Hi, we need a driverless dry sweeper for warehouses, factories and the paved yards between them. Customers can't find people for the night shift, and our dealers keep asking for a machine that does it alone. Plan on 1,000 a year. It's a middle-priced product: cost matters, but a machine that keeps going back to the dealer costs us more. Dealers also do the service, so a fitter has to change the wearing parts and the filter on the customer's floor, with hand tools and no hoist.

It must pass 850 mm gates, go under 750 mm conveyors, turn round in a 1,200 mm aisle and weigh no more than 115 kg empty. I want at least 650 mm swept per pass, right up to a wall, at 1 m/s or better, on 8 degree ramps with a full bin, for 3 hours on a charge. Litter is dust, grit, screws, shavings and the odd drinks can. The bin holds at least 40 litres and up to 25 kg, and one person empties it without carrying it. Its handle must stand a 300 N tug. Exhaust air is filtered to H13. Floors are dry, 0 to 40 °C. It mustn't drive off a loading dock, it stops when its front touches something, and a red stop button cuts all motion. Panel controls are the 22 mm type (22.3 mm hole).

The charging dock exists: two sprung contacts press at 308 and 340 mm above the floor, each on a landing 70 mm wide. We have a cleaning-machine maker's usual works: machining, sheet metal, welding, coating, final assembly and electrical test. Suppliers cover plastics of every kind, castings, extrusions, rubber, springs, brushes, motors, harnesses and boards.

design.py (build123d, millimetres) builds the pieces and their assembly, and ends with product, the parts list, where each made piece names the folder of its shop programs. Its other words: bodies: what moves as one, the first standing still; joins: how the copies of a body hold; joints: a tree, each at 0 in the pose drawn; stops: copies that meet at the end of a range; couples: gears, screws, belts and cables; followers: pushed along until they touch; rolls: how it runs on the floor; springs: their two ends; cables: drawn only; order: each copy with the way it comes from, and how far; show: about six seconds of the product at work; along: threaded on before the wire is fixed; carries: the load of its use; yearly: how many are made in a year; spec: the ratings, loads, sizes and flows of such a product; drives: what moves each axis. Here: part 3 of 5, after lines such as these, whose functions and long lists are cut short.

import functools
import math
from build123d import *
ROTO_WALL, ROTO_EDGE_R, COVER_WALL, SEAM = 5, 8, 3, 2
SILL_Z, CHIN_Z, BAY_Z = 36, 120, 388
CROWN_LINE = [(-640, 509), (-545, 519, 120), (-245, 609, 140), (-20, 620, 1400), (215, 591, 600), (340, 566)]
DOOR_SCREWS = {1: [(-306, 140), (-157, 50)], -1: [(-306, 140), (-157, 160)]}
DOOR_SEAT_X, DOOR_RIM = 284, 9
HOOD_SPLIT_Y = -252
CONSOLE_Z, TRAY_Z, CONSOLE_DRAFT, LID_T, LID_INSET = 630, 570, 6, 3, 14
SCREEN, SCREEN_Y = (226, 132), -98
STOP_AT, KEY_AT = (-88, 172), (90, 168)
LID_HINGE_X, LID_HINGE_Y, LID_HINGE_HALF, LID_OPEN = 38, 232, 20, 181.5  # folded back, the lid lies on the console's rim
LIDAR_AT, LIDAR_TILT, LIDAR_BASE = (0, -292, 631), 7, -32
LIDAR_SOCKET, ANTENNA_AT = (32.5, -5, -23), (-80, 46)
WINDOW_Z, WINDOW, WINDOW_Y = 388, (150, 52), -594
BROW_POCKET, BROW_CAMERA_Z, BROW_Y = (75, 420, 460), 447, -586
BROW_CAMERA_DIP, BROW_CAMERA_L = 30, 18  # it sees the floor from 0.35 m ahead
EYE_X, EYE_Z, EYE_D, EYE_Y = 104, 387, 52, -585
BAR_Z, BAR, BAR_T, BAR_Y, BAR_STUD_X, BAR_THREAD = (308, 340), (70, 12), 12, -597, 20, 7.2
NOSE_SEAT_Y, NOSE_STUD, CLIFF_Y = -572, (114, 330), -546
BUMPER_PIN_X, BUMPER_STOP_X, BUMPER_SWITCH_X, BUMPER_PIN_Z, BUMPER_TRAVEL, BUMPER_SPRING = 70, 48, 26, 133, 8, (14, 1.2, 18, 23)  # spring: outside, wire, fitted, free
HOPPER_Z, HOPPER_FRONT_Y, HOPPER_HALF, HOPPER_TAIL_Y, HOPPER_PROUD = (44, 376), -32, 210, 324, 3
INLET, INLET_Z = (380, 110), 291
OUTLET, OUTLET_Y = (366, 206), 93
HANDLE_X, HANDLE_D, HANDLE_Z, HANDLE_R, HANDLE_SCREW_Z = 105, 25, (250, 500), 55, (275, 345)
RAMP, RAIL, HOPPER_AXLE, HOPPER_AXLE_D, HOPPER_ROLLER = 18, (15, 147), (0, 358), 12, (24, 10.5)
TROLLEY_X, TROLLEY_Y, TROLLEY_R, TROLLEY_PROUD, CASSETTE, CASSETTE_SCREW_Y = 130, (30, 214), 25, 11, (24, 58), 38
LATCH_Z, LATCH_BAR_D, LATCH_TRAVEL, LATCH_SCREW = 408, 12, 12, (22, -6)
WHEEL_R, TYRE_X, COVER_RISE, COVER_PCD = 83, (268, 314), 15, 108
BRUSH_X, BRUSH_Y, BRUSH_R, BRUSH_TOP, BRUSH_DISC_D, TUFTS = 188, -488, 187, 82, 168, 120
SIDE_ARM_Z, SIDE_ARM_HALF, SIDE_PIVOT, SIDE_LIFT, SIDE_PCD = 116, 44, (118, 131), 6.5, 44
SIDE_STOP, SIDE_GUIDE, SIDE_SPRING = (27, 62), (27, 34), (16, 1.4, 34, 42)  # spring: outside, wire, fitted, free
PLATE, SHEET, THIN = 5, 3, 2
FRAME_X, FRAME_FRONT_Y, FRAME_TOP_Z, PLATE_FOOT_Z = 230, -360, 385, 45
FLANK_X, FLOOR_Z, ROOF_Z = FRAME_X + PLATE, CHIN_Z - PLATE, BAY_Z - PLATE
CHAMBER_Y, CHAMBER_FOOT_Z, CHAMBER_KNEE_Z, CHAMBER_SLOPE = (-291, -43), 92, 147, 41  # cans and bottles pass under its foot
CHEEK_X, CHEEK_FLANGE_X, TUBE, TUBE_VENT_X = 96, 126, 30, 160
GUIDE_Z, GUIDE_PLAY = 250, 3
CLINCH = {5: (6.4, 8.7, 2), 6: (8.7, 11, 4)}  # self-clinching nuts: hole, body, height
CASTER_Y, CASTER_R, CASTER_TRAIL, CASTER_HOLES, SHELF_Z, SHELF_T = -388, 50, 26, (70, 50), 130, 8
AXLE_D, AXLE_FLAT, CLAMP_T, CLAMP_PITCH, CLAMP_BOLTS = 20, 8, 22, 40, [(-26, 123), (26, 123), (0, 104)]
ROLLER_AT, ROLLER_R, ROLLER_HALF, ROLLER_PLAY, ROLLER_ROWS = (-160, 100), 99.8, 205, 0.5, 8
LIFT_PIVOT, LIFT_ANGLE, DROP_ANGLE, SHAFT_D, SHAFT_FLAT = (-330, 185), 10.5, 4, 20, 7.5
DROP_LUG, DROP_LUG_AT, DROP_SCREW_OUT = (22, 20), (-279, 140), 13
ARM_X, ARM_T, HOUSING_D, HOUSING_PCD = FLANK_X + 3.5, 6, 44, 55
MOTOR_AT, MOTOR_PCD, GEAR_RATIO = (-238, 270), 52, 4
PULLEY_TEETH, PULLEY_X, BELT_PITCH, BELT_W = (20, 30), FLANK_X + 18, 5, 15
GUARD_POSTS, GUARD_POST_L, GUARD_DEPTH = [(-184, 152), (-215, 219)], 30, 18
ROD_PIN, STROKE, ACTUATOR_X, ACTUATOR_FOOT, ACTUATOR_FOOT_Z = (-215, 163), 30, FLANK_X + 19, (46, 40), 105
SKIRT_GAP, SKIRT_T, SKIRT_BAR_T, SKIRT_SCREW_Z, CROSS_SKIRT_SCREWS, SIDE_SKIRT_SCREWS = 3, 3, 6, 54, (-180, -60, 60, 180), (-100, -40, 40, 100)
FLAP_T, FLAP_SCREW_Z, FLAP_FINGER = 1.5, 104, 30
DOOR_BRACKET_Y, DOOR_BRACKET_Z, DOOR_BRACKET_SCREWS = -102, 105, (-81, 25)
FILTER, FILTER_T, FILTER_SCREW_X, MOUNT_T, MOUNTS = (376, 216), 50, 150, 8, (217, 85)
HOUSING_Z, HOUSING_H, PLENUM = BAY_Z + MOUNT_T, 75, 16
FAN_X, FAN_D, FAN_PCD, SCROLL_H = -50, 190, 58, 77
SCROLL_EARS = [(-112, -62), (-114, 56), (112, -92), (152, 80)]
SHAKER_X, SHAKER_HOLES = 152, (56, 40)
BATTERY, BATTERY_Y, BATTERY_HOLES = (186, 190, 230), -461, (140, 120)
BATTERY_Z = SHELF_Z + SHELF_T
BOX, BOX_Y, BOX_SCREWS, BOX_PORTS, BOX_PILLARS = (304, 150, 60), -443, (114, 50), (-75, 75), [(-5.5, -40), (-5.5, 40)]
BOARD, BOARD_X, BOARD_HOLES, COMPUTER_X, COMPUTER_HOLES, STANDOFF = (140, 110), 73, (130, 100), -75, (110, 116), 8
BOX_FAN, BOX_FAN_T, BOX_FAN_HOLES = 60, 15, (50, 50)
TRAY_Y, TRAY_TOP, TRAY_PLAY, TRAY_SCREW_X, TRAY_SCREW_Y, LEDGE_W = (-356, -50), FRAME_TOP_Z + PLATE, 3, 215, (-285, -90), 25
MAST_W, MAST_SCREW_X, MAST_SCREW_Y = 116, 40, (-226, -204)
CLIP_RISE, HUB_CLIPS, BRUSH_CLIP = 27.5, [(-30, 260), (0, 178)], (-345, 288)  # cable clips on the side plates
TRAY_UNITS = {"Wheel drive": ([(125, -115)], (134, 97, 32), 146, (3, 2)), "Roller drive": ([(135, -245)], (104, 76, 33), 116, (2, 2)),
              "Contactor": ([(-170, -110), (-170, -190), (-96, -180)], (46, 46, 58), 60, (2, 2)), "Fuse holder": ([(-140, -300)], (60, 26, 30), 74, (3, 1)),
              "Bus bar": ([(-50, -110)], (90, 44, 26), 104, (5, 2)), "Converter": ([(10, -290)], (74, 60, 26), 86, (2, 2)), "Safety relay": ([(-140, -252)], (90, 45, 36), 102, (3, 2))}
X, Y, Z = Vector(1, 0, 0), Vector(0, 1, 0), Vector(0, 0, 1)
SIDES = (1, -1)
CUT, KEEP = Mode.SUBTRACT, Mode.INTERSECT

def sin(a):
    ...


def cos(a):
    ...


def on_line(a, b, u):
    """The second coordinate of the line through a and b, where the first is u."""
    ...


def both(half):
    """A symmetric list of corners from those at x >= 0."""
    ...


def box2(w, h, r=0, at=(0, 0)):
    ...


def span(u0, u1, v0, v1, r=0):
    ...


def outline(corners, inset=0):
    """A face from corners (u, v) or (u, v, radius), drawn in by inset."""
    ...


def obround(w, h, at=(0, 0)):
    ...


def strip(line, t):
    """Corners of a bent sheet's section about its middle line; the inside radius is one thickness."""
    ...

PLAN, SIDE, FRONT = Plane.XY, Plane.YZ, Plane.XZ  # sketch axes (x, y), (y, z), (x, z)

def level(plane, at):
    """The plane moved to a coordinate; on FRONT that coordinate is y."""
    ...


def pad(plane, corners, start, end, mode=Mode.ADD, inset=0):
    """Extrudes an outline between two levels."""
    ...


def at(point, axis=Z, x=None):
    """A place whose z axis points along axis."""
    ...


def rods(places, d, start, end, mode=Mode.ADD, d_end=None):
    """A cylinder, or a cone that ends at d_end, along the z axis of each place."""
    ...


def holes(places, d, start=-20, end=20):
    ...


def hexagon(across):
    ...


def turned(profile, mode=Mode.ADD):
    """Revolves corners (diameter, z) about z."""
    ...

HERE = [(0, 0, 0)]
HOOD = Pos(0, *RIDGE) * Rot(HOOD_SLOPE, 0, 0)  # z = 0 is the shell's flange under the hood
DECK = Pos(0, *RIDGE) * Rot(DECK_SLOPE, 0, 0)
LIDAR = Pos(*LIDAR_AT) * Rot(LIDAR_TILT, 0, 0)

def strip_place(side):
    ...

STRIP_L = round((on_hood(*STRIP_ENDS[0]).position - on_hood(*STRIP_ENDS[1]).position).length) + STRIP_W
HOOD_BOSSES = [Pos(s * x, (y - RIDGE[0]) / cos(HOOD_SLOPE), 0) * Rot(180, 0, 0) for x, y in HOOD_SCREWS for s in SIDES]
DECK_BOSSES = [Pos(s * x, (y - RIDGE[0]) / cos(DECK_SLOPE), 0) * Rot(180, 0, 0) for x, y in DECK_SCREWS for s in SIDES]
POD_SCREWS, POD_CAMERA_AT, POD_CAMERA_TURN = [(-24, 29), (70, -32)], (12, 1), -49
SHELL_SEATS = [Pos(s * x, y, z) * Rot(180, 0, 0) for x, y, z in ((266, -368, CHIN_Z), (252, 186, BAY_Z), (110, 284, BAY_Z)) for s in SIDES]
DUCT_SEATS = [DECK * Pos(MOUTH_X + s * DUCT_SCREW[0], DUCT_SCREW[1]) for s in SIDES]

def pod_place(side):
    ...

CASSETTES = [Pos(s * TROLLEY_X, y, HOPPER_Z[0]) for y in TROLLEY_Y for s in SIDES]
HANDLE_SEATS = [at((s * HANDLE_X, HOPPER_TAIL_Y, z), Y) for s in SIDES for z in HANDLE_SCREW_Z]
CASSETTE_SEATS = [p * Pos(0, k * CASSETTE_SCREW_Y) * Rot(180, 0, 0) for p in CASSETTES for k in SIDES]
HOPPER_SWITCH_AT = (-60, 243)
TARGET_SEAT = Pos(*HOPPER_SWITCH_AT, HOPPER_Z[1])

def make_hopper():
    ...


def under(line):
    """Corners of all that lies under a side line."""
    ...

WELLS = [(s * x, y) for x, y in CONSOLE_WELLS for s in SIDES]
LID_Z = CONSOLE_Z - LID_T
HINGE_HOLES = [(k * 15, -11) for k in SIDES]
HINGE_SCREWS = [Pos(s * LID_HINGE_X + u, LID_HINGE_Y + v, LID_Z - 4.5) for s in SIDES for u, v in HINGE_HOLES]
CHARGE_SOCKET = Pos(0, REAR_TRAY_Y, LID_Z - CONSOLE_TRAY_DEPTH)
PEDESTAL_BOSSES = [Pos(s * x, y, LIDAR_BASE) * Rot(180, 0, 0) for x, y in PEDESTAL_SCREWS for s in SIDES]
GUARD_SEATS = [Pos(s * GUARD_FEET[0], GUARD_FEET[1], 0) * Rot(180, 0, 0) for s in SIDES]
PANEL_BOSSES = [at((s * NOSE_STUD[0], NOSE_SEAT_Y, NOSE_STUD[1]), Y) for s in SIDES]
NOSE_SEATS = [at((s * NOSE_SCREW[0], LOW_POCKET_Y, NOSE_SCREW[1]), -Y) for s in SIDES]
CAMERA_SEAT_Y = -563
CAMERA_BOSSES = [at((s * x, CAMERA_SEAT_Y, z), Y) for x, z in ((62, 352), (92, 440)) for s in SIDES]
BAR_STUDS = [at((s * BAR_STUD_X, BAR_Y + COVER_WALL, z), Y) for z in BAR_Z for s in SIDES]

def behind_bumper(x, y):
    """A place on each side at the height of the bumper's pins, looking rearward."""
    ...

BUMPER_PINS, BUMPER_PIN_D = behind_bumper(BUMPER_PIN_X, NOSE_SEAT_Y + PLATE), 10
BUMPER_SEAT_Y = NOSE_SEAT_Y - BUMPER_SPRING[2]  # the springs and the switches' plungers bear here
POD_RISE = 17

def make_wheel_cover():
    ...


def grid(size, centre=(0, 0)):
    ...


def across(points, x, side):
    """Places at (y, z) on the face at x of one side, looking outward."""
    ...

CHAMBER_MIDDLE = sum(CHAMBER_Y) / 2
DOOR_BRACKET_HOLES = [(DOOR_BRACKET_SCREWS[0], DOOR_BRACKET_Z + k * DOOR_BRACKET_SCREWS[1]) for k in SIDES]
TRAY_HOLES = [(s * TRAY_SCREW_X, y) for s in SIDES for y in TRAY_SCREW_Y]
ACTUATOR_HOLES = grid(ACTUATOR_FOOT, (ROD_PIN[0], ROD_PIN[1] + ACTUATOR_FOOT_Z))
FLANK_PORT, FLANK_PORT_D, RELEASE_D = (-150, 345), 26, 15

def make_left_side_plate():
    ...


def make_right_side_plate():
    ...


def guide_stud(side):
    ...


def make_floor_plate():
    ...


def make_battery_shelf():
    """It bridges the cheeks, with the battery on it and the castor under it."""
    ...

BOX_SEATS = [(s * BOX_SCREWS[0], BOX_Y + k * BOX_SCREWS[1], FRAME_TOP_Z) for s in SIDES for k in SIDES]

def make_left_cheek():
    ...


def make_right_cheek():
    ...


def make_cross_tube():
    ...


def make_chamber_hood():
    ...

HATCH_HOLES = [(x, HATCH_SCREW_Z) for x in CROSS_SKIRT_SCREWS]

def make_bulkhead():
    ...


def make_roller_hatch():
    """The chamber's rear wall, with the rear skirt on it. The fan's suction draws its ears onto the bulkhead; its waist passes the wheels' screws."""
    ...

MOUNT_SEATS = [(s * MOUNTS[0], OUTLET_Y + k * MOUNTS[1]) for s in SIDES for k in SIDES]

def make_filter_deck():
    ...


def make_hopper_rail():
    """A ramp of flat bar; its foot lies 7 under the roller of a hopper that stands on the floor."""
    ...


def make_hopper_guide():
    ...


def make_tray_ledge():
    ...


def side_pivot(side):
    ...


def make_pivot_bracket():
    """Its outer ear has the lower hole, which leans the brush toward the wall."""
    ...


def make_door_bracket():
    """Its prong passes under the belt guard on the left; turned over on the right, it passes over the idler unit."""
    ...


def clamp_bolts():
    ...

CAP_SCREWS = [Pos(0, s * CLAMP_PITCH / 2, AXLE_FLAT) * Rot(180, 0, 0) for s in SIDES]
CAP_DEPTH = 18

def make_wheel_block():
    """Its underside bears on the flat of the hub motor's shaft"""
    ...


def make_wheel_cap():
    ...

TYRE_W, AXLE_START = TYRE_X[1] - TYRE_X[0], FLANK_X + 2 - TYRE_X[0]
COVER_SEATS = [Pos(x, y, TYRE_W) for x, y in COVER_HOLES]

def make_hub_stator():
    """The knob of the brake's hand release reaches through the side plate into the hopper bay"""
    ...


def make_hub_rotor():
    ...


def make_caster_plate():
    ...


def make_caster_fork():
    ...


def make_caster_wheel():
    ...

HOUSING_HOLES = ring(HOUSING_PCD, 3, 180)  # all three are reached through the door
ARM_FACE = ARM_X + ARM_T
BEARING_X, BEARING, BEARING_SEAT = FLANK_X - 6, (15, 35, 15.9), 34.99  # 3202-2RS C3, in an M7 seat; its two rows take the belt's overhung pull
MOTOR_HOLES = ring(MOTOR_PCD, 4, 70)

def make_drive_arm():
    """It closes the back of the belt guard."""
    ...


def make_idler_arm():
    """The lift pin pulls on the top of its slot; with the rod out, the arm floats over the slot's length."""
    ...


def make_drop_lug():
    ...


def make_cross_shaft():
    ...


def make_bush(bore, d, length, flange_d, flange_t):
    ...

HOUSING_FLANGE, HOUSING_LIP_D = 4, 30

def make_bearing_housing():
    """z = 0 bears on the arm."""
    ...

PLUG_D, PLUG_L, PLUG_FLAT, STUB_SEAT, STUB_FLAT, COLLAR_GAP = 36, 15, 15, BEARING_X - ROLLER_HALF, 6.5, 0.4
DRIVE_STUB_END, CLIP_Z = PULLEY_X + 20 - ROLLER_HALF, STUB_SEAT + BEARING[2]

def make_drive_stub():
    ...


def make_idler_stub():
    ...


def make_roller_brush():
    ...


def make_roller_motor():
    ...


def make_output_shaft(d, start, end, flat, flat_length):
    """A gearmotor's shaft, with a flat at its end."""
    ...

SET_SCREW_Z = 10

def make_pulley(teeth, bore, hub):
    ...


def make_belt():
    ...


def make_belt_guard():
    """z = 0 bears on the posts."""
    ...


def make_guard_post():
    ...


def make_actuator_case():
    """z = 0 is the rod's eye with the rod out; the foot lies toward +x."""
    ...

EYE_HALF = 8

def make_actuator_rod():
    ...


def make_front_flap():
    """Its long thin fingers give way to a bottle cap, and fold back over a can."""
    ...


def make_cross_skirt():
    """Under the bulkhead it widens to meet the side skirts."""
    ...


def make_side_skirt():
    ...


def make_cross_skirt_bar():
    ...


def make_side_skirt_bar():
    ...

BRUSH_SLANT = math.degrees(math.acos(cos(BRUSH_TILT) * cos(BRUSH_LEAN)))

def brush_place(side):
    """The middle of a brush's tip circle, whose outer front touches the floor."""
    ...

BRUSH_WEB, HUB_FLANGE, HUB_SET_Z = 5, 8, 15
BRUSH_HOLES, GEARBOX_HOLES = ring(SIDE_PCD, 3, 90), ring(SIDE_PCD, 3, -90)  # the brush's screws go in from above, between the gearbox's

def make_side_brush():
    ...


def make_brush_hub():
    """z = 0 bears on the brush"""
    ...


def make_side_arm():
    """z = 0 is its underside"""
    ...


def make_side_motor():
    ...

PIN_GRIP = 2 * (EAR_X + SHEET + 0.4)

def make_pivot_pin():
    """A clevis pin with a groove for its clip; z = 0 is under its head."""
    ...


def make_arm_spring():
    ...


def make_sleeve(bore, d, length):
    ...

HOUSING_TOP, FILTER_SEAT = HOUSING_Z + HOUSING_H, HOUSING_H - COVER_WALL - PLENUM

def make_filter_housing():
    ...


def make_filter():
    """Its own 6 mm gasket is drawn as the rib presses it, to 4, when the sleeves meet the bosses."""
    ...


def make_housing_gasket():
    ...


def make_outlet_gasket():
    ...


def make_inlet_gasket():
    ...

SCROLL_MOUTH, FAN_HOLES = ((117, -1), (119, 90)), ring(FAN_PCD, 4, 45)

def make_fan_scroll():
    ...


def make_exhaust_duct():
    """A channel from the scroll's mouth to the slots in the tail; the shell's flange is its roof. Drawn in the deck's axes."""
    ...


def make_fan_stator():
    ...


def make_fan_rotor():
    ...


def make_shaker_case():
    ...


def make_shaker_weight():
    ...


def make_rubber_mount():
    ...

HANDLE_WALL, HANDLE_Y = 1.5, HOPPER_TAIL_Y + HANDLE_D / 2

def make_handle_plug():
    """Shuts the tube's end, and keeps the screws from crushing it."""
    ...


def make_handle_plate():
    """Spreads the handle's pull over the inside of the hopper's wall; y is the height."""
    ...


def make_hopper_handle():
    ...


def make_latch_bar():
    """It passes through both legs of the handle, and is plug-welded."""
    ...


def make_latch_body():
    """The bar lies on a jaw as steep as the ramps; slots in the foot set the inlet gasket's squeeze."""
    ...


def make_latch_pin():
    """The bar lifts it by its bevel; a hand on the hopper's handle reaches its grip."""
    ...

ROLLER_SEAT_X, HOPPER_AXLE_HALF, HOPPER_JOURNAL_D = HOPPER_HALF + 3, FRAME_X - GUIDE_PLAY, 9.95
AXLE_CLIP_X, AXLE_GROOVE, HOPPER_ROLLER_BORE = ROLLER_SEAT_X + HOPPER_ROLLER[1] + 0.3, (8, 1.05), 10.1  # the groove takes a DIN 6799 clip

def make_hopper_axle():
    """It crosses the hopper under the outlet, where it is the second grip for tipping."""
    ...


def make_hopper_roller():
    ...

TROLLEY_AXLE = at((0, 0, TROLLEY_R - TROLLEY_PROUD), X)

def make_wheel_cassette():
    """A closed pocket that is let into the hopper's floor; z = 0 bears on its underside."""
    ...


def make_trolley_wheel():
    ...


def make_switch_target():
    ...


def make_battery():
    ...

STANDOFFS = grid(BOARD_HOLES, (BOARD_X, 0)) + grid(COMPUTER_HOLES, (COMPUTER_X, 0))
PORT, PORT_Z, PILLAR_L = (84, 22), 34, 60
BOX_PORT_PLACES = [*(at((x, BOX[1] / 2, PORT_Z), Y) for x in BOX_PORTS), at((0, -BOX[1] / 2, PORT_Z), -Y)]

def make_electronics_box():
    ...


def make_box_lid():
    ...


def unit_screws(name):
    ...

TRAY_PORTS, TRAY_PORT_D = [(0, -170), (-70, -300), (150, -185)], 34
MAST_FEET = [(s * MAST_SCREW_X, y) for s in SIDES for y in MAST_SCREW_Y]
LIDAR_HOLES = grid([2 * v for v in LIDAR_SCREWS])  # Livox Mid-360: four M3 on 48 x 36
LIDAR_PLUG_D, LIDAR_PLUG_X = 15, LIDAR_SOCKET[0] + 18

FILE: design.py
def make_lidar_mast():
    tip, knee = [(LIDAR * Pos(0, y, LIDAR_BASE - PLATE / 2)).position for y in (-33, 42)]
    foot = TRAY_TOP + PLATE / 2
    with BuildPart() as mast:
        pad(SIDE, strip([(tip.Y, tip.Z), (knee.Y, knee.Z), (knee.Y, foot), (MAST_SCREW_Y[1] + 9, foot)], PLATE), -MAST_W / 2, MAST_W / 2)
        holes([LIDAR * Pos(x, y, LIDAR_BASE) for x, y in LIDAR_HOLES], 3.4, -6, 1)
        holes([LIDAR * p for p in PEDESTAL_BOSSES], 3.9, -1, 6)
        pad(Plane(LIDAR), obround(60, LIDAR_PLUG_D + 2, (LIDAR_PLUG_X + 21, LIDAR_SOCKET[1])), LIDAR_BASE - 6, LIDAR_BASE + 1, CUT)
        holes([(*p, foot) for p in MAST_FEET], 5.5, -3, 3)
    return mast.part


def make_lidar():
    with BuildPart() as lidar:
        pad(PLAN, box2(65, 65, 10), LIDAR_BASE, -3)
        turned([(0, -3), (59, -3), (59, 3), (54, 6), (47, 6), (47, 30, 22), (0, 30)])
        rods([at(LIDAR_SOCKET, X)], 12, 0, 8)
        holes([(x, y, LIDAR_BASE) for x, y in LIDAR_HOLES], 3, 0, 6)
    return lidar.part


def make_lidar_plug():
    """An angled M12 plug; z runs along the socket, and the lead leaves toward -y."""
    elbow = LIDAR_PLUG_X - LIDAR_SOCKET[0]
    with BuildPart() as plug:
        rods(HERE, LIDAR_PLUG_D, 0, elbow + 7)
        rods([at((0, 0, elbow), -Y)], 13, 0, 30, d_end=9)
        holes(HERE, 12, 0, 9)
    return plug.part


CAMERA_SCREW_X, BROW_LOOK = (20, 22.5), Vector(0, -cos(BROW_CAMERA_DIP), -sin(BROW_CAMERA_DIP))
NOSE_CAMERAS = [at((0, CAMERA_SEAT_Y, WINDOW_Z), -Y), at(Vector(0, BROW_Y + COVER_WALL / 2, BROW_CAMERA_Z) - BROW_LOOK * BROW_CAMERA_L, BROW_LOOK)]
CAMERA_SEATS = [p * Pos(s * x, 0, -THIN) * Rot(180, 0, 0) for p, x in zip(NOSE_CAMERAS, CAMERA_SCREW_X) for s in SIDES]


def make_camera_bracket():
    """Its tab is bent forward, and aims the depth camera at the floor."""
    y = CAMERA_SEAT_Y + THIN / 2
    seat, tip = [tuple((NOSE_CAMERAS[1] * Pos(0, v, -THIN / 2)).position)[1:] for v in (0, 7)]
    with BuildPart() as bracket:
        pad(FRONT, both([(70, 344, 4), (70, 412, 4), (100, 432, 4), (100, 448, 4), (78, 448, 4), (72, 442, 4)]), CAMERA_SEAT_Y, CAMERA_SEAT_Y + THIN)
        pad(SIDE, strip([(y, 436), (y, on_line(seat, tip, y)), tip], THIN), -35, 35)
        holes(CAMERA_BOSSES, 4.6, 0, THIN)
        holes(CAMERA_SEATS, 3.4, -THIN, 0)
        holes(NOSE_CAMERAS[:1], 12, -THIN, 0)
    return bracket.part


def make_colour_camera():
    with BuildPart() as camera:
        pad(PLAN, box2(54, 30, 3), 0, 16)
        turned([(0, 16), (18, 16), (18, 24), (22, 24), (22, 28), (14, 28), (0, 29.5)])
        holes([(s * CAMERA_SCREW_X[0], 0) for s in SIDES], 3, 0, 6)
    return camera.part


def make_depth_camera():
    with BuildPart() as camera:
        pad(PLAN, obround(96, 14), 0, BROW_CAMERA_L)
        holes([(x, 0, BROW_CAMERA_L) for x in (-32, -8, 14, 34)], 8, -0.3, 1)
        holes([(s * CAMERA_SCREW_X[1], 0) for s in SIDES], 3, 0, 6)
    return camera.part


def make_flank_camera():
    with BuildPart() as camera:
        pad(PLAN, obround(66, 25), -POD_RISE, -COVER_WALL)
        pad(PLAN, obround(62, 22), -COVER_WALL, 0.3)
        holes([(x, 0) for x in (-19, 0, 19)], 8, 0, 1)
    return camera.part


def make_sonar():
    with BuildPart() as sonar:
        turned([(0, -36), (16, -36), (18, -35), (18, 0), (28, 0), (28, 2), (16, 7, 12), (0, 7)])
    return sonar.part


def make_light_bar():
    with BuildPart() as bar:
        pad(PLAN, box2(STRIP_L - 10, 12, 1), -4, 0)
    return bar.part


def make_screen():
    with BuildPart() as screen:
        pad(PLAN, box2(SCREEN[0] + 12, SCREEN[1] + 12, 3), -16, -COVER_WALL)
        pad(PLAN, box2(*SCREEN, 2), -COVER_WALL, -0.5)
    return screen.part


def make_stop_button():
    with BuildPart() as button:
        turned([(0, -44), (20, -44), (20, -14), (22, -14), (22, 0), (29, 0), (29, 4), (40, 4), (40, 10), (28, 15, 14), (0, 15)])
    return button.part


def make_main_switch():
    with BuildPart() as switch:
        turned([(0, -40), (20, -40), (20, -14), (22, -14), (22, 0), (31, 0), (31, 2), (24, 3), (20, 3), (20, 2), (0, 2)])
    return switch.part


def make_charge_socket():
    with BuildPart() as socket:
        turned([(0, -32), (20, -32), (20, -14), (22, -14), (22, 0), (29, 0), (29, 2), (25, 2), (25, 6, 1), (0, 6)])
    return socket.part


def make_antenna():
    with BuildPart() as antenna:
        pad(PLAN, box2(22, 80, 2), -3, 0)
    return antenna.part


HINGE_UP = 3.2  # the axis, above the lid's underside

def make_hinge_base():
    floor, half = -HINGE_UP - 6, LID_HINGE_HALF
    with BuildPart() as base:
        pad(PLAN, span(-half, half, -16, 4), floor, floor + 1.5)
        for s in SIDES:
            pad(SIDE, [(-3, floor), (3, floor), (3, 3, 3), (-3, 3, 3)], s * 11.1, s * half)
        rods([at((0, 0, 0), X)], 3, -half, half)
        holes(HINGE_HOLES, 3.2, floor, floor + 2)
    return base.part


def make_hinge_leaf():
    with BuildPart() as leaf:
        rods([at((0, 0, 0), X)], 6, -11, 11)
        pad(SIDE, [(-1, -2), (-1, 0), (-3.9, 0), (-3.9, -HINGE_UP), (-16, -HINGE_UP), (-16, -HINGE_UP - 1.2), (-3, -HINGE_UP - 1.2)], -11, 11)
        holes([at((0, 0, 0), X)], 3.05)
    return leaf.part


def make_barrel_sensor(start, end):
    with BuildPart() as sensor:
        turned([(0, start), (12, start), (12, end), (0, end)])
    return sensor.part


# ---------------------------------------------------------------- Standard parts

HEADS = {"ISO7380": {3: (5.7, 1.65), 4: (7.6, 2.2), 5: (9.5, 2.75), 6: (10.5, 3.3), 8: (14, 4.4)}, "ISO4762": {3: (5.5, 3), 8: (13, 8)},
         "ISO4017": {5: (8, 3.5), 6: (10, 4), 8: (13, 5.3)}, "TAPPING": {2.9: (5.5, 2.4), 3.5: (6.6, 2.9), 4.2: (8, 3.5)}}
NUTS = {3: (5.5, 2.4, 4), 4: (7, 3.2, 5), 6: (10, 5.2, 7), 8: (13, 6.8, 9.2)}  # across flats, height, height with the locking collar


@functools.cache
def make_standard(name):
    """A screw, nut, insert, stud, standoff or clip, by its name."""
    kind, size = name.split()
    d, length = [float(v) for v in (size.lstrip("M") + "x0").split("x")[:2]]
    with BuildPart() as part:
        if kind in HEADS:
            head, high = HEADS[kind][d]
            tip = (0.2 * d, 0.8 * d) if kind == "TAPPING" else (0.76 * d, 0.12 * d)
            turned([(0, -length), (tip[0], -length), (d, tip[1] - length), (d, 0), (0, 0)])
            if kind == "ISO4017":
                pad(PLAN, hexagon(head), 0, high)
            else:
                waist, top = {"ISO7380": (0.15, 0.45), "ISO4762": (0.9, 0.9), "TAPPING": (0.55, 0.65)}[kind]
                turned([(0, 0), (head, 0), (head, waist * high), (head * (top + 1) / 2 + 0.1 * (1 - top) * head, high * (waist + 1) / 2), (top * head, high), (0, high)])
                pad(PLAN, hexagon(0.55 * d), 0.4 * high, high, CUT)
        elif kind in ("ISO4032", "ISO10511"):
            flats, high, collar = NUTS[d]
            pad(PLAN, hexagon(flats), 0, high)
            if kind == "ISO10511":
                rods(HERE, 0.94 * flats, high, collar, d_end=0.8 * flats)
            holes(HERE, d)
        elif kind == "ISO4026":
            turned([(0, -length), (0.76 * d, -length), (d, 0.12 * d - length), (d, 0), (0, 0)])
            pad(PLAN, hexagon(d / 2), -2, 0, CUT)
        elif kind == "INSERT":
            turned([(d, -length), (d + 1, -length), (d + 1, 0), (d, 0)])
        elif kind == "CLINCH":
            shank, body, high = CLINCH[d]
            turned([(d, -0.9), (shank, -0.9), (shank, 0), (body, 0), (body, high), (d, high)])
        elif kind == "STANDOFF":
            turned([(d, 0), (4.2, 0), (4.2, length), (d, length)])
        elif kind == "STUD":
            rods(HERE, d, 0, length)
        elif kind == "DIN6799":
            outside, t = {8: (16, 1), 12: (23, 1.3)}[d]
            turned([(d, 0), (outside, 0), (outside, t), (d, t)])
            pad(PLAN, [(0, -0.42 * d), (outside, -0.42 * d), (outside, 0.42 * d), (0, 0.42 * d)], 0, t, CUT)
    return part.part


def make_thin_nut(d, across, high):
    with BuildPart() as nut:
        pad(PLAN, hexagon(across), 0, high)
        holes(HERE, d)
    return nut.part


def make_flanged_insert(d, hole, wall, flange):
    """Its knurled barrel ends on z = 0, and its flange lies behind the wall."""
    with BuildPart() as insert:
        turned([(d, 0), (hole + 0.08, 0), (hole + 0.08, -wall), (flange, -wall), (flange, -wall - 3), (d, -wall - 3)])
    return insert.part


def make_snap_stud(wall):
    """Its split head snaps through a flange, and the 35 degree ramp lets go again. It is driven by its split, which is left along the flange's slot."""
    with BuildPart() as stud:
        turned([(0, -7), (5, -7), (5, 0), (5.3, 0), (5.3, wall), (6.4, wall + 0.8), (4, wall + 6), (0, wall + 6)])
        pad(PLAN, box2(8, 1.6), wall - 4.5, wall + 6, CUT)
    return stud.part


def make_thumb_screw():
    with BuildPart() as screw:
        turned([(0, -60), (6, -60), (6, 0), (14, 0), (14, 3), (0, 3)])
        pad(PLAN, [(r * cos(15 * k), r * sin(15 * k)) for k, r in enumerate((12, 11) * 12)], 3, 11)
    return screw.part


# ---------------------------------------------------------------- Where each copy stands

FLIP = Rot(180, 0, 0)


def flat_on(plane, where):
    """The place of a piece that is drawn flat, on a level of a plane."""
    return Location(level(plane, where))


def axle(side, x):
    """On the drive axle, looking outward; y is up."""
    return at((side * x, 0, WHEEL_R), X * side, Y * side)


def on_arm(point, x, side=1):
    return at((side * x, *point), X * side, Y * side)


def under_place(place, depth):
    """The place turned over, depth below itself."""
    return place * Pos(0, 0, -depth) * FLIP


WHEELS = [axle(s, TYRE_X[0]) for s in SIDES]
BLOCKS = [Pos(s * (FLANK_X + CLAMP_T / 2), 0, WHEEL_R) * Rot(0, 0, 90 - 90 * s) for s in SIDES]
CASTER = Pos(0, CASTER_Y, SHELF_Z)
BRUSHES = [brush_place(s) for s in SIDES]
SIDE_ARMS = [p * Pos(0, 0, SIDE_ARM_Z) for p in BRUSHES]
PIVOT_AXES = [Plane(p).x_dir for p in BRUSHES]
SIDE_PINS = [at(side_pivot(s), axis * s) for s, axis in zip(SIDES, PIVOT_AXES)]
STOP_SCREWS = [p * Pos(*SIDE_STOP, (CHIN_Z + 2.28 * sin(BRUSH_SLANT) - (p * Pos(*SIDE_STOP)).position.Z) / cos(BRUSH_SLANT) + 25) for p in BRUSHES]


def on_stud(side, lift, r):
    """The place on the guide stud where a ring of radius r touches the arm's top, with the arm lifted by an angle."""
    top = Plane(brush_place(side) * Pos(0, *SIDE_PIVOT) * Rot(-lift, 0, 0) * Pos(0, 0, SIDE_ARM_Z + SHEET - SIDE_PIVOT[1]))
    x, y = guide_stud(side)
    return Pos(x, y, ((top.origin - Vector(x, y)).dot(top.z_dir) + r * sin(top.z_dir.get_angle(Z))) / top.z_dir.Z)


SPRING_SEATS = [on_stud(s, 0, SIDE_SPRING[0] / 2) for s in SIDES]
FRONT_FLAP, HATCH_AT = flat_on(FRONT, CHAMBER_Y[0] - SHEET), flat_on(FRONT, CHAMBER_Y[1] + SHEET + THIN)
CROSS_BARS = [FRONT_FLAP * Pos(0, FLAP_SCREW_Z - SKIRT_SCREW_Z, FLAP_T), HATCH_AT * Pos(0, 0, THIN + SKIRT_T)]
SIDE_SKIRTS = [at((s * FRAME_X, CHAMBER_MIDDLE, 0), X * -s, Y * -s) for s in SIDES]
DROP_LUGS = [Pos(s * ARM_FACE, *DROP_LUG_AT) * Rot(0, 0, 90 - 90 * s) for s in SIDES]
BEARING_HOUSINGS = [on_arm(ROLLER_AT, ARM_FACE, s) * Rot(0, 0, 90 - 90 * s) for s in SIDES]
ACTUATOR_AT = Pos(-ACTUATOR_X, *ROD_PIN)
DOOR_BRACKETS = [Pos(0, 0, DOOR_BRACKET_Z) * Rot(0, 90 - 90 * s, 0) for s in SIDES]
PULLEYS = [on_arm(p, PULLEY_X) for p in (MOTOR_AT, ROLLER_AT)]
HOUSING = Pos(0, OUTLET_Y, HOUSING_Z)
SCROLL = Pos(FAN_X, OUTLET_Y, HOUSING_TOP)
FAN = SCROLL * Pos(0, 0, SCROLL_H - COVER_WALL)
SHAKER = Pos(SHAKER_X, OUTLET_Y - 50, HOUSING_TOP)
SHAKER_AXIS = SHAKER * at((0, 0, 29), Y, -X)
BOX_AT = Pos(0, BOX_Y, FRAME_TOP_Z)
LATCH = Pos(0, HANDLE_Y, BAY_Z)
DOWN_RAMP, HOPPER_DROP = Vector(0, cos(RAMP), -sin(RAMP)), HOPPER_Z[0] - TROLLEY_PROUD
RAIL_TOP = Vector(0, *HOPPER_AXLE) - X.cross(DOWN_RAMP) * (HOPPER_ROLLER[0] / 2) - DOWN_RAMP * 15
BUMPER_SWITCHES = [p * FLIP for p in behind_bumper(BUMPER_SWITCH_X, NOSE_SEAT_Y)]
BOX_FAN_AT = BOX_AT * Pos(COMPUTER_X, 0, PILLAR_L + 2 * THIN)
SEAM_Z = max(p.Y for p in outline(under(CROWN_LINE)).outer_wire().intersect(Axis((HOOD_SPLIT_Y, 0, 0), Y)))
EYES = [at((s * EYE_X, EYE_Y, EYE_Z), -Y) for s in SIDES]
LID_HINGES = [Pos(s * LID_HINGE_X, LID_HINGE_Y, LID_Z + HINGE_UP) for s in SIDES]
PANEL_SWITCHES = [Pos(*p, LID_Z) for p in (STOP_AT, KEY_AT)]
HOPPER_SWITCH, CLIFF_SENSOR = Pos(*HOPPER_SWITCH_AT, BAY_Z), Pos(0, CLIFF_Y, FLOOR_Z)  # the switch stands 3.5 over its target
HOME = [Pos()]

PLACES = {
    "Floor plate": HOME, "Left side plate": [flat_on(SIDE, FRAME_X)], "Right side plate": [flat_on(SIDE, -FLANK_X)], "Chamber hood": HOME,
    "Bulkhead": [flat_on(FRONT, CHAMBER_Y[1] + SHEET)], "Filter deck": [Pos(0, 0, ROOF_Z)], "Left cheek": HOME, "Right cheek": HOME,
    "Cross tube": [Pos(0, FRAME_FRONT_Y + TUBE / 2, FRAME_TOP_Z - TUBE / 2)],
    "Battery shelf": [Pos(0, 0, SHELF_Z)], "Tray ledge": [Pos(0, 0, FRAME_TOP_Z - PLATE), Pos(0, 0, FRAME_TOP_Z) * Rot(0, 180, 0)],
    "Hopper rail": [at(RAIL_TOP + X * s * (FRAME_X - RAIL[0] / 2), DOWN_RAMP) for s in SIDES],
    "Hopper guide": [Pos(s * FRAME_X, 0, GUIDE_Z) * Rot(0, 90 + 90 * s, 0) for s in SIDES],
    "Pivot bracket": [Pos(side_pivot(s).X, side_pivot(s).Y, CHIN_Z) * Rot(0, 0, 90 - 90 * s) for s in SIDES],
    "Guide stud": [Pos(*guide_stud(s), FLOOR_Z) for s in SIDES],
    "Wheel block": BLOCKS, "Wheel cap": BLOCKS, "Hub stator": WHEELS, "Hub rotor": WHEELS, "Wheel cover": [p * Pos(0, 0, TYRE_W) for p in WHEELS],
    "Block screw": [p * b * Pos(0, 0, PLATE) for p in BLOCKS for b in clamp_bolts()],
    "Cap screw": [p * b * Pos(0, 0, AXLE_FLAT + CAP_DEPTH) for p in BLOCKS for b in CAP_SCREWS],
    "Cover screw": [p * b * Pos(0, 0, 3) for p in WHEELS for b in COVER_SEATS],
    "Caster plate": [CASTER], "Caster fork": [CASTER], "Caster wheel": [at((0, CASTER_Y + CASTER_TRAIL, CASTER_R), X)],
    "Caster screw": [under_place(CASTER * Pos(*p), 3) for p in grid(CASTER_HOLES)],
    "Shaft bush": [on_arm(LIFT_PIVOT, FLANK_X, s) for s in SIDES], "Cross shaft": [on_arm(LIFT_PIVOT, 0)],
    "Drive arm": [flat_on(SIDE, ARM_X)], "Idler arm": [flat_on(SIDE, -ARM_FACE)],
    "Arm washer": [on_arm(LIFT_PIVOT, ARM_FACE, s) for s in SIDES], "Arm screw": [on_arm(LIFT_PIVOT, ARM_FACE + 2, s) for s in SIDES],
    "Bearing housing": BEARING_HOUSINGS,
    "Bearing outer": [on_arm(ROLLER_AT, BEARING_X, s) for s in SIDES], "Bearing inner": [on_arm(ROLLER_AT, BEARING_X, s) for s in SIDES],
    "Housing screw": [p * Pos(*h, HOUSING_FLANGE) for p in BEARING_HOUSINGS for h in HOUSING_HOLES],
    "Drive stub": [on_arm(ROLLER_AT, ROLLER_HALF)], "Idler stub": [on_arm(ROLLER_AT, ROLLER_HALF, -1)], "Stub clip": [on_arm(ROLLER_AT, ROLLER_HALF + CLIP_Z, -1)],
    "Roller brush": [on_arm(ROLLER_AT, 0)], "Roller motor": [on_arm(MOTOR_AT, ARM_X)], "Roller motor shaft": [on_arm(MOTOR_AT, ARM_X)],
    "Motor screw": [on_arm(MOTOR_AT, ARM_FACE) * Pos(*p) for p in MOTOR_HOLES],
    "Motor pulley": PULLEYS[:1], "Roller pulley": PULLEYS[1:], "Belt": [flat_on(SIDE, PULLEY_X + 2.5)],
    "Pulley set screw": [p * at((0, flat + 6, SET_SCREW_Z), Y) for p, flat in zip(PULLEYS, (6, STUB_FLAT))],
    "Guard post": [on_arm(p, ARM_FACE) for p in GUARD_POSTS], "Belt guard": [flat_on(SIDE, ARM_FACE + GUARD_POST_L)], "Post screw": [on_arm(p, ARM_FACE + GUARD_POST_L + THIN) for p in GUARD_POSTS],
    "Actuator case": [ACTUATOR_AT], "Actuator rod": [ACTUATOR_AT], "Actuator screw": across(ACTUATOR_HOLES, FLANK_X + 3, -1),
    "Lift pin": [ACTUATOR_AT * at((EYE_HALF, 0, 0), X)], "Lift pin nut": [ACTUATOR_AT * at((-EYE_HALF, 0, 0), -X)],
    "Drop lug": DROP_LUGS, "Drop screw": [p * Pos(DROP_SCREW_OUT, 0, CHIN_Z + 40 - DROP_LUG_AT[1]) for p in DROP_LUGS], "Drop lock nut": [p * Pos(DROP_SCREW_OUT, 0, ARM_T) for p in DROP_LUGS],
    "Roller hatch": [HATCH_AT], "Hatch screw": [HATCH_AT * Pos(*p) * FLIP for p in HATCH_HOLES], "Hatch press nut": [HATCH_AT * Pos(*p, THIN + SHEET) for p in HATCH_HOLES],
    "Front flap": [FRONT_FLAP], "Cross skirt": [HATCH_AT * Pos(0, 0, THIN)], "Side skirt": SIDE_SKIRTS,
    "Cross skirt bar": CROSS_BARS, "Side skirt bar": [p * Pos(0, 0, SKIRT_T) for p in SIDE_SKIRTS],
    "Cross skirt screw": [under_place(p * Pos(x, SKIRT_SCREW_Z), grip) for p, grip in zip(CROSS_BARS, (SHEET + FLAP_T, THIN + SKIRT_T)) for x in CROSS_SKIRT_SCREWS],
    "Side skirt screw": [under_place(p * Pos(x, SKIRT_SCREW_Z), PLATE) for p in SIDE_SKIRTS for x in SIDE_SKIRT_SCREWS],
    "Door bracket": DOOR_BRACKETS, "Bracket screw": [p for s in SIDES for p in across(DOOR_BRACKET_HOLES, FLANK_X + PLATE, s)],
    "Side arm": SIDE_ARMS, "Side motor": [p * Pos(0, 0, SHEET) for p in SIDE_ARMS], "Side motor shaft": [p * Pos(0, 0, SHEET) * FLIP for p in SIDE_ARMS],
    "Gearbox screw": [p * Pos(*h) * FLIP for p in SIDE_ARMS for h in GEARBOX_HOLES],
    "Brush hub": [p * Pos(0, 0, BRUSH_TOP) for p in BRUSHES], "Hub set screw": [p * at((0, -5 - 10, BRUSH_TOP + HUB_SET_Z), -Y) for p in BRUSHES],
    "Side brush": BRUSHES, "Brush screw": [p * Pos(*h, BRUSH_TOP + HUB_FLANGE) for p in BRUSHES for h in BRUSH_HOLES],
    "Arm bush": [at(side_pivot(s) + axis * k * SIDE_ARM_HALF, axis * k) for s, axis in zip(SIDES, PIVOT_AXES) for k in SIDES],
    "Pivot pin": [p * Pos(0, 0, PIN_GRIP / 2) for p in SIDE_PINS], "Pin clip": [p * Pos(0, 0, -PIN_GRIP / 2 - 1) * Rot(0, 0, -90 * s) for p, s in zip(SIDE_PINS, SIDES)],
    "Stop screw": STOP_SCREWS, "Stop lock nut": [p * Pos(*SIDE_STOP, SHEET) for p in SIDE_ARMS], "Arm press nut": [p * Pos(*SIDE_STOP) * FLIP for p in SIDE_ARMS],
    "Lift stop nut": [on_stud(s, SIDE_LIFT, 5.5) for s in SIDES], "Arm spring": SPRING_SEATS,
    "Spring washer": [p * Pos(0, 0, SIDE_SPRING[2]) for p in SPRING_SEATS], "Spring nut": [p * Pos(0, 0, SIDE_SPRING[2] + 1.6) for p in SPRING_SEATS],
    "Inlet gasket": [Location(Plane((0, CHAMBER_Y[1] + SHEET, INLET_Z), x_dir=X, z_dir=Y))], "Outlet gasket": [Pos(0, OUTLET_Y, ROOF_Z) * FLIP],
    "Housing gasket": [Pos(0, OUTLET_Y, BAY_Z)], "Rubber mount": [Pos(*p, BAY_Z) for p in MOUNT_SEATS], "Mount nut": [Pos(*p, HOUSING_Z + COVER_WALL) for p in MOUNT_SEATS],
    "Cheek press nut": [p for s, seat in zip(SIDES, NOSE_SEATS) for p in (under_place(seat, COVER_WALL + SHEET), *(under_place(Pos(*q), SHEET) for q in BOX_SEATS if q[0] * s > 0))],
    "Filter housing": [HOUSING], "Filter": [HOUSING * Pos(0, 0, FILTER_SEAT)],
    "Filter insert": [HOUSING * Pos(s * FILTER_SCREW_X, 0, FILTER_SEAT) * FLIP for s in SIDES],
    "Filter screw": [HOUSING * Pos(s * FILTER_SCREW_X, 0, FILTER_SEAT - FILTER_T) * FLIP for s in SIDES],
    "Fan scroll": [SCROLL], "Fan stator": [FAN], "Fan impeller": [FAN], "Fan screw": [FAN * Pos(*p, COVER_WALL) for p in FAN_HOLES],
    "Scroll screw": [SCROLL * Pos(*p, COVER_WALL) for p in SCROLL_EARS],
    "Shaker motor": [SHAKER], "Shaker weight": [SHAKER_AXIS], "Shaker screw": [SHAKER * Pos(*p, 4) for p in grid(SHAKER_HOLES)],
    "Exhaust duct": [DECK], "Duct screw": DUCT_SEATS, "Duct press nut": [under_place(p, ROTO_WALL + THIN) for p in DUCT_SEATS],
    "Latch body": [LATCH], "Latch pin": [LATCH], "Latch screw": [LATCH * Pos(s * LATCH_SCREW[0], LATCH_SCREW[1], 3) for s in SIDES], "Latch bar": [at((0, HANDLE_Y, LATCH_Z), X)],
    "Hopper switch": [HOPPER_SWITCH], "Cliff sensor": [CLIFF_SENSOR], "Switch nut": [HOPPER_SWITCH, CLIFF_SENSOR * FLIP, *BUMPER_SWITCHES],
    "Switch target": [TARGET_SEAT], "Target nut": [under_place(TARGET_SEAT, ROTO_WALL)],
    "Hopper axle": [on_arm(HOPPER_AXLE, 0)], "Hopper roller": [on_arm(HOPPER_AXLE, ROLLER_SEAT_X, s) for s in SIDES], "Axle clip": [on_arm(HOPPER_AXLE, AXLE_CLIP_X, s) * Rot(0, 0, -90) for s in SIDES],
    "Wheel cassette": CASSETTES, "Trolley wheel": [p * TROLLEY_AXLE for p in CASSETTES], "Cassette insert": CASSETTE_SEATS, "Cassette screw": [p * Pos(0, 0, 2) for p in CASSETTE_SEATS],
    "Hopper": HOME, "Hopper handle": [Pos(0, HANDLE_Y, 0)], "Handle plug": [Pos(s * HANDLE_X, HANDLE_Y, HANDLE_Z[0]) for s in SIDES],
    "Handle plate": [Pos(s * HANDLE_X, 0, 0) * flat_on(FRONT, HOPPER_TAIL_Y - ROTO_WALL) for s in SIDES], "Handle screw": [p * Pos(0, 0, HANDLE_D) for p in HANDLE_SEATS],
    "Battery": [Pos(0, BATTERY_Y, BATTERY_Z)], "Battery screw": [Pos(*p, SHELF_Z) * FLIP for p in grid(BATTERY_HOLES, (0, BATTERY_Y))],
    "Electronics box": [BOX_AT], "Box lid": [BOX_AT], "Box screw": [Pos(*p) * Pos(0, 0, THIN) for p in BOX_SEATS],
    "Box fan": [BOX_FAN_AT], "Box fan screw": [under_place(BOX_FAN_AT * Pos(*p), THIN) for p in grid(BOX_FAN_HOLES)],
    "Lid pillar": [BOX_AT * Pos(*p, THIN) for p in BOX_PILLARS], "Pillar screw": [BOX_AT * Pos(*p) * FLIP for p in BOX_PILLARS], "Lid screw": [BOX_AT * Pos(*p, PILLAR_L + 2 * THIN) for p in BOX_PILLARS],
    "Cable clip": [p for s in SIDES for p in (at((s * FLANK_X, *HUB_CLIPS[0]), X * s, Vector(0, 1, -2)), at((s * FLANK_X, *HUB_CLIPS[1]), X * s, Z), at((s * FRAME_X, *BRUSH_CLIP), X * -s, Z))],
    "Standoff": [BOX_AT * Pos(*p) for p in STANDOFFS], "Grommet": [BOX_AT * p for p in BOX_PORT_PLACES],
    "Tray grommet": [Pos(*p, TRAY_TOP) for p in TRAY_PORTS], "Flank grommet": [p for s in SIDES for p in across([FLANK_PORT], FLANK_X, s)],
    "Controller board": [BOX_AT * Pos(BOARD_X, 0, STANDOFF)], "Computer": [BOX_AT * Pos(COMPUTER_X, 0, STANDOFF)],
    "Board screw": [BOX_AT * Pos(*p, STANDOFF + 1.6) for p in STANDOFFS],
    "Power tray": [Pos(0, 0, FRAME_TOP_Z)], "Tray screw": [Pos(*p, TRAY_TOP) for p in TRAY_HOLES],
    **{name: [Pos(*p, TRAY_TOP) for p in unit[0]] for name, unit in TRAY_UNITS.items()},
    "Unit screw": [Pos(*p, TRAY_TOP + 3) for name in TRAY_UNITS for p in unit_screws(name)],
    "Lidar mast": HOME, "Mast screw": [Pos(*p, TRAY_TOP + PLATE) for p in MAST_FEET], "Lidar": [LIDAR], "Lidar plug": [LIDAR * at(LIDAR_SOCKET, X)], "Pedestal": [LIDAR], "Lidar guard": [LIDAR],
    "Lidar screw": [under_place(LIDAR * Pos(*p, LIDAR_BASE), PLATE) for p in LIDAR_HOLES],
    "Pedestal screw": [LIDAR * p * Pos(0, 0, PLATE) for p in PEDESTAL_BOSSES], "Guard screw": [LIDAR * p * Pos(0, 0, 2.5) for p in GUARD_SEATS],
    "Front panel": HOME, "Window": [at((0, WINDOW_Y, WINDOW_Z), -Y)], "Charging bar": [at((0, BAR_Y, z), -Y) for z in BAR_Z],
    "Bar bush": BAR_STUDS, "Bar screw": [p * Pos(0, 0, 1) for p in BAR_STUDS],
    "Sonar": EYES, "Sonar nut": [under_place(p, COVER_WALL) for p in EYES],
    "Camera bracket": HOME, "Camera bracket screw": [p * Pos(0, 0, THIN) for p in CAMERA_BOSSES],
    "Colour camera": NOSE_CAMERAS[:1], "Depth camera": NOSE_CAMERAS[1:], "Camera screw": CAMERA_SEATS,
    "Nose insert": PANEL_BOSSES, "Nose stud": PANEL_BOSSES, "Nose screw": NOSE_SEATS,
    "Bumper": HOME, "Bumper spring": behind_bumper(BUMPER_PIN_X, BUMPER_SEAT_Y), "Bumper insert": BUMPER_PINS, "Bumper washer": BUMPER_PINS, "Bumper screw": [p * Pos(0, 0, 1.2) for p in BUMPER_PINS],
    "Bumper switch": BUMPER_SWITCHES, "Bumper plunger": BUMPER_SWITCHES,
    "Shell": HOME, "Shell insert": SHELL_SEATS, "Shell screw": [p * Pos(0, 0, PLATE) for p in SHELL_SEATS],
    "Left pod": [pod_place(1)], "Right pod": [pod_place(-1)], "Flank camera": [pod_place(s) * Pos(s * POD_CAMERA_AT[0], POD_CAMERA_AT[1], POD_RISE) * Rot(0, 0, s * POD_CAMERA_TURN) for s in SIDES],
    "Pod screw": [under_place(pod_place(s) * Pos(s * u, v), ROTO_WALL) for s in SIDES for u, v in POD_SCREWS],
    "Hood": [HOOD], "Diffuser": [strip_place(s) for s in SIDES], "Light bar": [strip_place(s) * Pos(0, 0, -COVER_WALL - 1.5) for s in SIDES],
    "Deck": [DECK], "Seam seal": [Pos(s * 160, HOOD_SPLIT_Y + SEAM / 2, SEAM_Z) for s in SIDES],
    "Hood insert": [HOOD * p for p in HOOD_BOSSES], "Deck insert": [DECK * p for p in DECK_BOSSES],
    "Hood stud": [HOOD * p for p in HOOD_BOSSES], "Top screw": [DECK * p * Pos(0, 0, ROTO_WALL) for p in DECK_BOSSES],
    "Console": HOME, "Console screw": [Pos(*p, TRAY_Z + 3) for p in WELLS], "Console insert": [Pos(*p, TRAY_Z) for p in WELLS],
    "Screen": [Pos(0, SCREEN_Y, LID_Z)], "Stop button": PANEL_SWITCHES[:1], "Main switch": PANEL_SWITCHES[1:], "Button nut": [under_place(p, COVER_WALL) for p in (*PANEL_SWITCHES, CHARGE_SOCKET)],
    "Charge socket": [CHARGE_SOCKET], "Antenna": [Pos(*ANTENNA_AT, LID_Z - COVER_WALL)],
    "Hinge base": LID_HINGES, "Hinge leaf": LID_HINGES, "Hinge screw": HINGE_SCREWS, "Hinge nut": [under_place(p, 1.5 + COVER_WALL) for p in HINGE_SCREWS], "Screen lid": [Pos(0, 0, LID_Z)],
    "Left door": HOME, "Right door": HOME, "Door screw": [p for s in SIDES for p in across(DOOR_SCREWS[s], DOOR_SEAT_X + 3, s)],
}

# Screws in metal threads that have no locking nut get medium threadlocker
STANDARD = {
    "Guide stud": "STUD M6x65", "Block screw": "ISO7380 M8x20", "Cap screw": "ISO4762 M8x40", "Cover screw": "ISO7380 M4x10", "Caster screw": "ISO7380 M8x10",
    "Arm screw": "ISO7380 M8x16", "Housing screw": "ISO7380 M5x10", "Stub clip": "DIN6799 12", "Motor screw": "ISO7380 M5x14", "Pulley set screw": "ISO4026 M5x6",
    "Actuator screw": "ISO7380 M5x8", "Lift pin": "ISO4762 M8x30", "Lift pin nut": "ISO10511 M8", "Drop screw": "ISO4017 M6x40", "Drop lock nut": "ISO4032 M6",
    "Arm press nut": "CLINCH M6", "Cheek press nut": "CLINCH M5", "Hatch press nut": "CLINCH M5", "Duct press nut": "CLINCH M5", "Hatch screw": "ISO7380 M5x8", "Duct screw": "ISO7380 M5x10",
    "Latch screw": "ISO7380 M5x8", "Target nut": "ISO10511 M6", "Axle clip": "DIN6799 8", "Cassette screw": "ISO7380 M5x10", "Box fan screw": "ISO7380 M4x10",
    "Post screw": "ISO7380 M5x8", "Cross skirt screw": "ISO7380 M5x10", "Side skirt screw": "ISO7380 M5x14", "Bracket screw": "ISO7380 M5x10", "Gearbox screw": "ISO7380 M5x10", "Hub set screw": "ISO4026 M6x10", "Brush screw": "ISO4017 M6x16",
    "Pin clip": "DIN6799 8", "Stop screw": "ISO4017 M6x25", "Stop lock nut": "ISO4032 M6", "Lift stop nut": "ISO10511 M6", "Spring nut": "ISO10511 M6",
    "Mount nut": "ISO10511 M4", "Filter insert": "INSERT M6x12", "Fan screw": "ISO7380 M4x10", "Scroll screw": "TAPPING 4.2x13", "Shaker screw": "TAPPING 4.2x16",
    "Handle screw": "ISO7380 M5x35", "Battery screw": "ISO7380 M6x16", "Box screw": "ISO7380 M5x8", "Pillar screw": "ISO7380 M4x8", "Lid screw": "ISO7380 M4x8",
    "Standoff": "STANDOFF M3x8", "Board screw": "ISO7380 M3x6", "Tray screw": "ISO7380 M5x10", "Unit screw": "ISO7380 M4x8", "Mast screw": "ISO7380 M5x10",
    "Lidar screw": "ISO7380 M3x10", "Pedestal screw": "TAPPING 3.5x16", "Guard screw": "TAPPING 2.9x9.5", "Bar screw": "ISO7380 M4x10",
    "Camera bracket screw": "TAPPING 4.2x13", "Camera screw": "ISO7380 M3x6", "Nose screw": "ISO7380 M5x10", "Nose insert": "INSERT M5x8", "Bumper insert": "INSERT M5x8", "Bumper screw": "ISO4017 M5x8", "Shell screw": "ISO7380 M5x12",
    "Pod screw": "TAPPING 3.5x13", "Hood insert": "INSERT M5x8", "Deck insert": "INSERT M5x8", "Top screw": "ISO7380 M5x12", "Console screw": "ISO7380 M4x10",
    "Hinge screw": "ISO7380 M3x10", "Hinge nut": "ISO10511 M3", "Door screw": "ISO7380 M4x8",
}


def copies(name, piece=None):
    return [place * (piece or make_standard(STANDARD[name])) for place in PLACES[name]]


if __name__ == "__main__":
    assembly = Compound(children=[
        *copies("Floor plate", make_floor_plate()),  # Floor plate
        *copies("Left side plate", make_left_side_plate()),  # Left side plate
        *copies("Right side plate", make_right_side_plate()),  # Right side plate
        *copies("Chamber hood", make_chamber_hood()),  # Chamber hood
        *copies("Bulkhead", make_bulkhead()),  # Bulkhead
        *copies("Filter deck", make_filter_deck()),  # Filter deck
        *copies("Left cheek", make_left_cheek()),  # Left cheek
        *copies("Right cheek", make_right_cheek()),  # Right cheek
        *copies("Cross tube", make_cross_tube()),  # Cross tube
        *copies("Battery shelf", make_battery_shelf()),  # Battery shelf
        *copies("Tray ledge", make_tray_ledge()),  # Tray ledge
        *copies("Hopper rail", make_hopper_rail()),  # Hopper rail
        *copies("Hopper guide", make_hopper_guide()),  # Hopper guide
        *copies("Pivot bracket", make_pivot_bracket()),  # Pivot bracket
        *copies("Guide stud"),  # Guide stud
        *copies("Wheel block", make_wheel_block()),  # Wheel block
        *copies("Wheel cap", make_wheel_cap()),  # Wheel cap
        *copies("Hub stator", make_hub_stator()),  # Hub stator
        *copies("Hub rotor", make_hub_rotor()),  # Hub rotor
        *copies("Wheel cover", make_wheel_cover()),  # Wheel cover
        *copies("Block screw"),  # Block screw
        *copies("Cap screw"),  # Cap screw
        *copies("Cover screw"),  # Cover screw
        *copies("Caster plate", make_caster_plate()),  # Caster plate
        *copies("Caster fork", make_caster_fork()),  # Caster fork
        *copies("Caster wheel", make_caster_wheel()),  # Caster wheel
        *copies("Caster screw"),  # Caster screw
        *copies("Shaft bush", make_bush(SHAFT_D + 0.06, SHAFT_D + 4.05, 8, 30, 3)),  # Shaft bush
        *copies("Cross shaft", make_cross_shaft()),  # Cross shaft
        *copies("Drive arm", make_drive_arm()),  # Drive arm
        *copies("Idler arm", make_idler_arm()),  # Idler arm
        *copies("Arm washer", make_sleeve(8.4, 24, 2)),  # Arm washer
        *copies("Arm screw"),  # Arm screw
        *copies("Bearing housing", make_bearing_housing()),  # Bearing housing
        *copies("Bearing outer", make_sleeve(20.5, BEARING[1], BEARING[2])),  # Bearing outer
        *copies("Bearing inner", make_sleeve(BEARING[0], 20.4, BEARING[2])),  # Bearing inner
        *copies("Housing screw"),  # Housing screw
        *copies("Drive stub", make_drive_stub()),  # Drive stub
        *copies("Idler stub", make_idler_stub()),  # Idler stub
        *copies("Stub clip"),  # Stub clip
        *copies("Roller brush", make_roller_brush()),  # Roller brush
        *copies("Roller motor", make_roller_motor()),  # Roller motor
        *copies("Roller motor shaft", make_output_shaft(14, -29.9, PULLEY_X + 20 - ARM_X, 6, 20)),  # Roller motor shaft
        *copies("Motor screw"),  # Motor screw
        *copies("Motor pulley", make_pulley(PULLEY_TEETH[0], 14, 4)),  # Motor pulley
        *copies("Roller pulley", make_pulley(PULLEY_TEETH[1], BEARING[0], PULLEY_X - BEARING_X - BEARING[2])),  # Roller pulley
        *copies("Belt", make_belt()),  # Belt
        *copies("Pulley set screw"),  # Pulley set screw
        *copies("Guard post", make_guard_post()),  # Guard post
        *copies("Belt guard", make_belt_guard()),  # Belt guard
        *copies("Post screw"),  # Post screw
        *copies("Actuator case", make_actuator_case()),  # Actuator case
        *copies("Actuator rod", make_actuator_rod()),  # Actuator rod
        *copies("Actuator screw"),  # Actuator screw
        *copies("Lift pin"),  # Lift pin
        *copies("Lift pin nut"),  # Lift pin nut
        *copies("Drop lug", make_drop_lug()),  # Drop lug
        *copies("Drop screw"),  # Drop screw
        *copies("Drop lock nut"),  # Drop lock nut
        *copies("Roller hatch", make_roller_hatch()),  # Roller hatch
        *copies("Hatch screw"),  # Hatch screw
        *copies("Hatch press nut"),  # Hatch press nut
        *copies("Front flap", make_front_flap()),  # Front flap
        *copies("Cross skirt", make_cross_skirt()),  # Cross skirt
        *copies("Side skirt", make_side_skirt()),  # Side skirt
        *copies("Cross skirt bar", make_cross_skirt_bar()),  # Cross skirt bar
        *copies("Side skirt bar", make_side_skirt_bar()),  # Side skirt bar
        *copies("Cross skirt screw"),  # Cross skirt screw
        *copies("Side skirt screw"),  # Side skirt screw
        *copies("Door bracket", make_door_bracket()),  # Door bracket
        *copies("Bracket screw"),  # Bracket screw
        *copies("Side arm", make_side_arm()),  # Side arm
        *copies("Side motor", make_side_motor()),  # Side motor
        *copies("Side motor shaft", make_output_shaft(12, -29.9, SIDE_ARM_Z + SHEET - BRUSH_TOP, 5, 22)),  # Side motor shaft
        *copies("Gearbox screw"),  # Gearbox screw
        *copies("Brush hub", make_brush_hub()),  # Brush hub
        *copies("Hub set screw"),  # Hub set screw
        *copies("Side brush", make_side_brush()),  # Side brush
        *copies("Brush screw"),  # Brush screw
        *copies("Arm bush", make_bush(10, 12.06, 5, 18, 1)),  # Arm bush
        *copies("Pivot pin", make_pivot_pin()),  # Pivot pin
        *copies("Pin clip"),  # Pin clip
        *copies("Stop screw"),  # Stop screw
        *copies("Stop lock nut"),  # Stop lock nut
        *copies("Arm press nut"),  # Arm press nut
        *copies("Lift stop nut"),  # Lift stop nut
        *copies("Arm spring", make_arm_spring()),  # Arm spring
        *copies("Spring washer", make_sleeve(6.4, 18, 1.6)),  # Spring washer
        *copies("Spring nut"),  # Spring nut
        *copies("Inlet gasket", make_inlet_gasket()),  # Inlet gasket
        *copies("Outlet gasket", make_outlet_gasket()),  # Outlet gasket
        *copies("Housing gasket", make_housing_gasket()),  # Housing gasket
        *copies("Rubber mount", make_rubber_mount()),  # Rubber mount
        *copies("Mount nut"),  # Mount nut
        *copies("Cheek press nut"),  # Cheek press nut
        *copies("Filter housing", make_filter_housing()),  # Filter housing
        *copies("Filter", make_filter()),  # Filter
        *copies("Filter insert"),  # Filter insert
        *copies("Filter screw", make_thumb_screw()),  # Filter screw
        *copies("Fan scroll", make_fan_scroll()),  # Fan scroll
        *copies("Fan stator", make_fan_stator()),  # Fan stator
        *copies("Fan impeller", make_fan_rotor()),  # Fan impeller
        *copies("Fan screw"),  # Fan screw
        *copies("Scroll screw"),  # Scroll screw
        *copies("Shaker motor", make_shaker_case()),  # Shaker motor
        *copies("Shaker weight", make_shaker_weight()),  # Shaker weight
        *copies("Shaker screw"),  # Shaker screw
        *copies("Exhaust duct", make_exhaust_duct()),  # Exhaust duct
        *copies("Duct screw"),  # Duct screw
        *copies("Duct press nut"),  # Duct press nut
        *copies("Latch body", make_latch_body()),  # Latch body
        *copies("Latch pin", make_latch_pin()),  # Latch pin
        *copies("Latch screw"),  # Latch screw
        *copies("Hopper switch", make_barrel_sensor(-7, 27)),  # Hopper switch
        *copies("Cliff sensor", make_barrel_sensor(-24, 14)),  # Cliff sensor
        *copies("Switch nut", make_thin_nut(12, 17, 4)),  # Switch nut
        *copies("Hopper", make_hopper()),  # Hopper
        *copies("Hopper handle", make_hopper_handle()),  # Hopper handle
        *copies("Handle plug", make_handle_plug()),  # Handle plug
        *copies("Handle plate", make_handle_plate()),  # Handle plate
        *copies("Handle screw"),  # Handle screw
        *copies("Latch bar", make_latch_bar()),  # Latch bar
        *copies("Switch target", make_switch_target()),  # Switch target
        *copies("Target nut"),  # Target nut
        *copies("Hopper axle", make_hopper_axle()),  # Hopper axle
        *copies("Hopper roller", make_hopper_roller()),  # Hopper roller
        *copies("Axle clip"),  # Axle clip
        *copies("Wheel cassette", make_wheel_cassette()),  # Wheel cassette
        *copies("Trolley wheel", make_trolley_wheel()),  # Trolley wheel
        *copies("Cassette insert", make_flanged_insert(5, 7, ROTO_WALL, 16)),  # Cassette insert
        *copies("Cassette screw"),  # Cassette screw
        *copies("Battery", make_battery()),  # Battery
        *copies("Battery screw"),  # Battery screw
        *copies("Electronics box", make_electronics_box()),  # Electronics box
        *copies("Box lid", make_box_lid()),  # Box lid
        *copies("Box screw"),  # Box screw
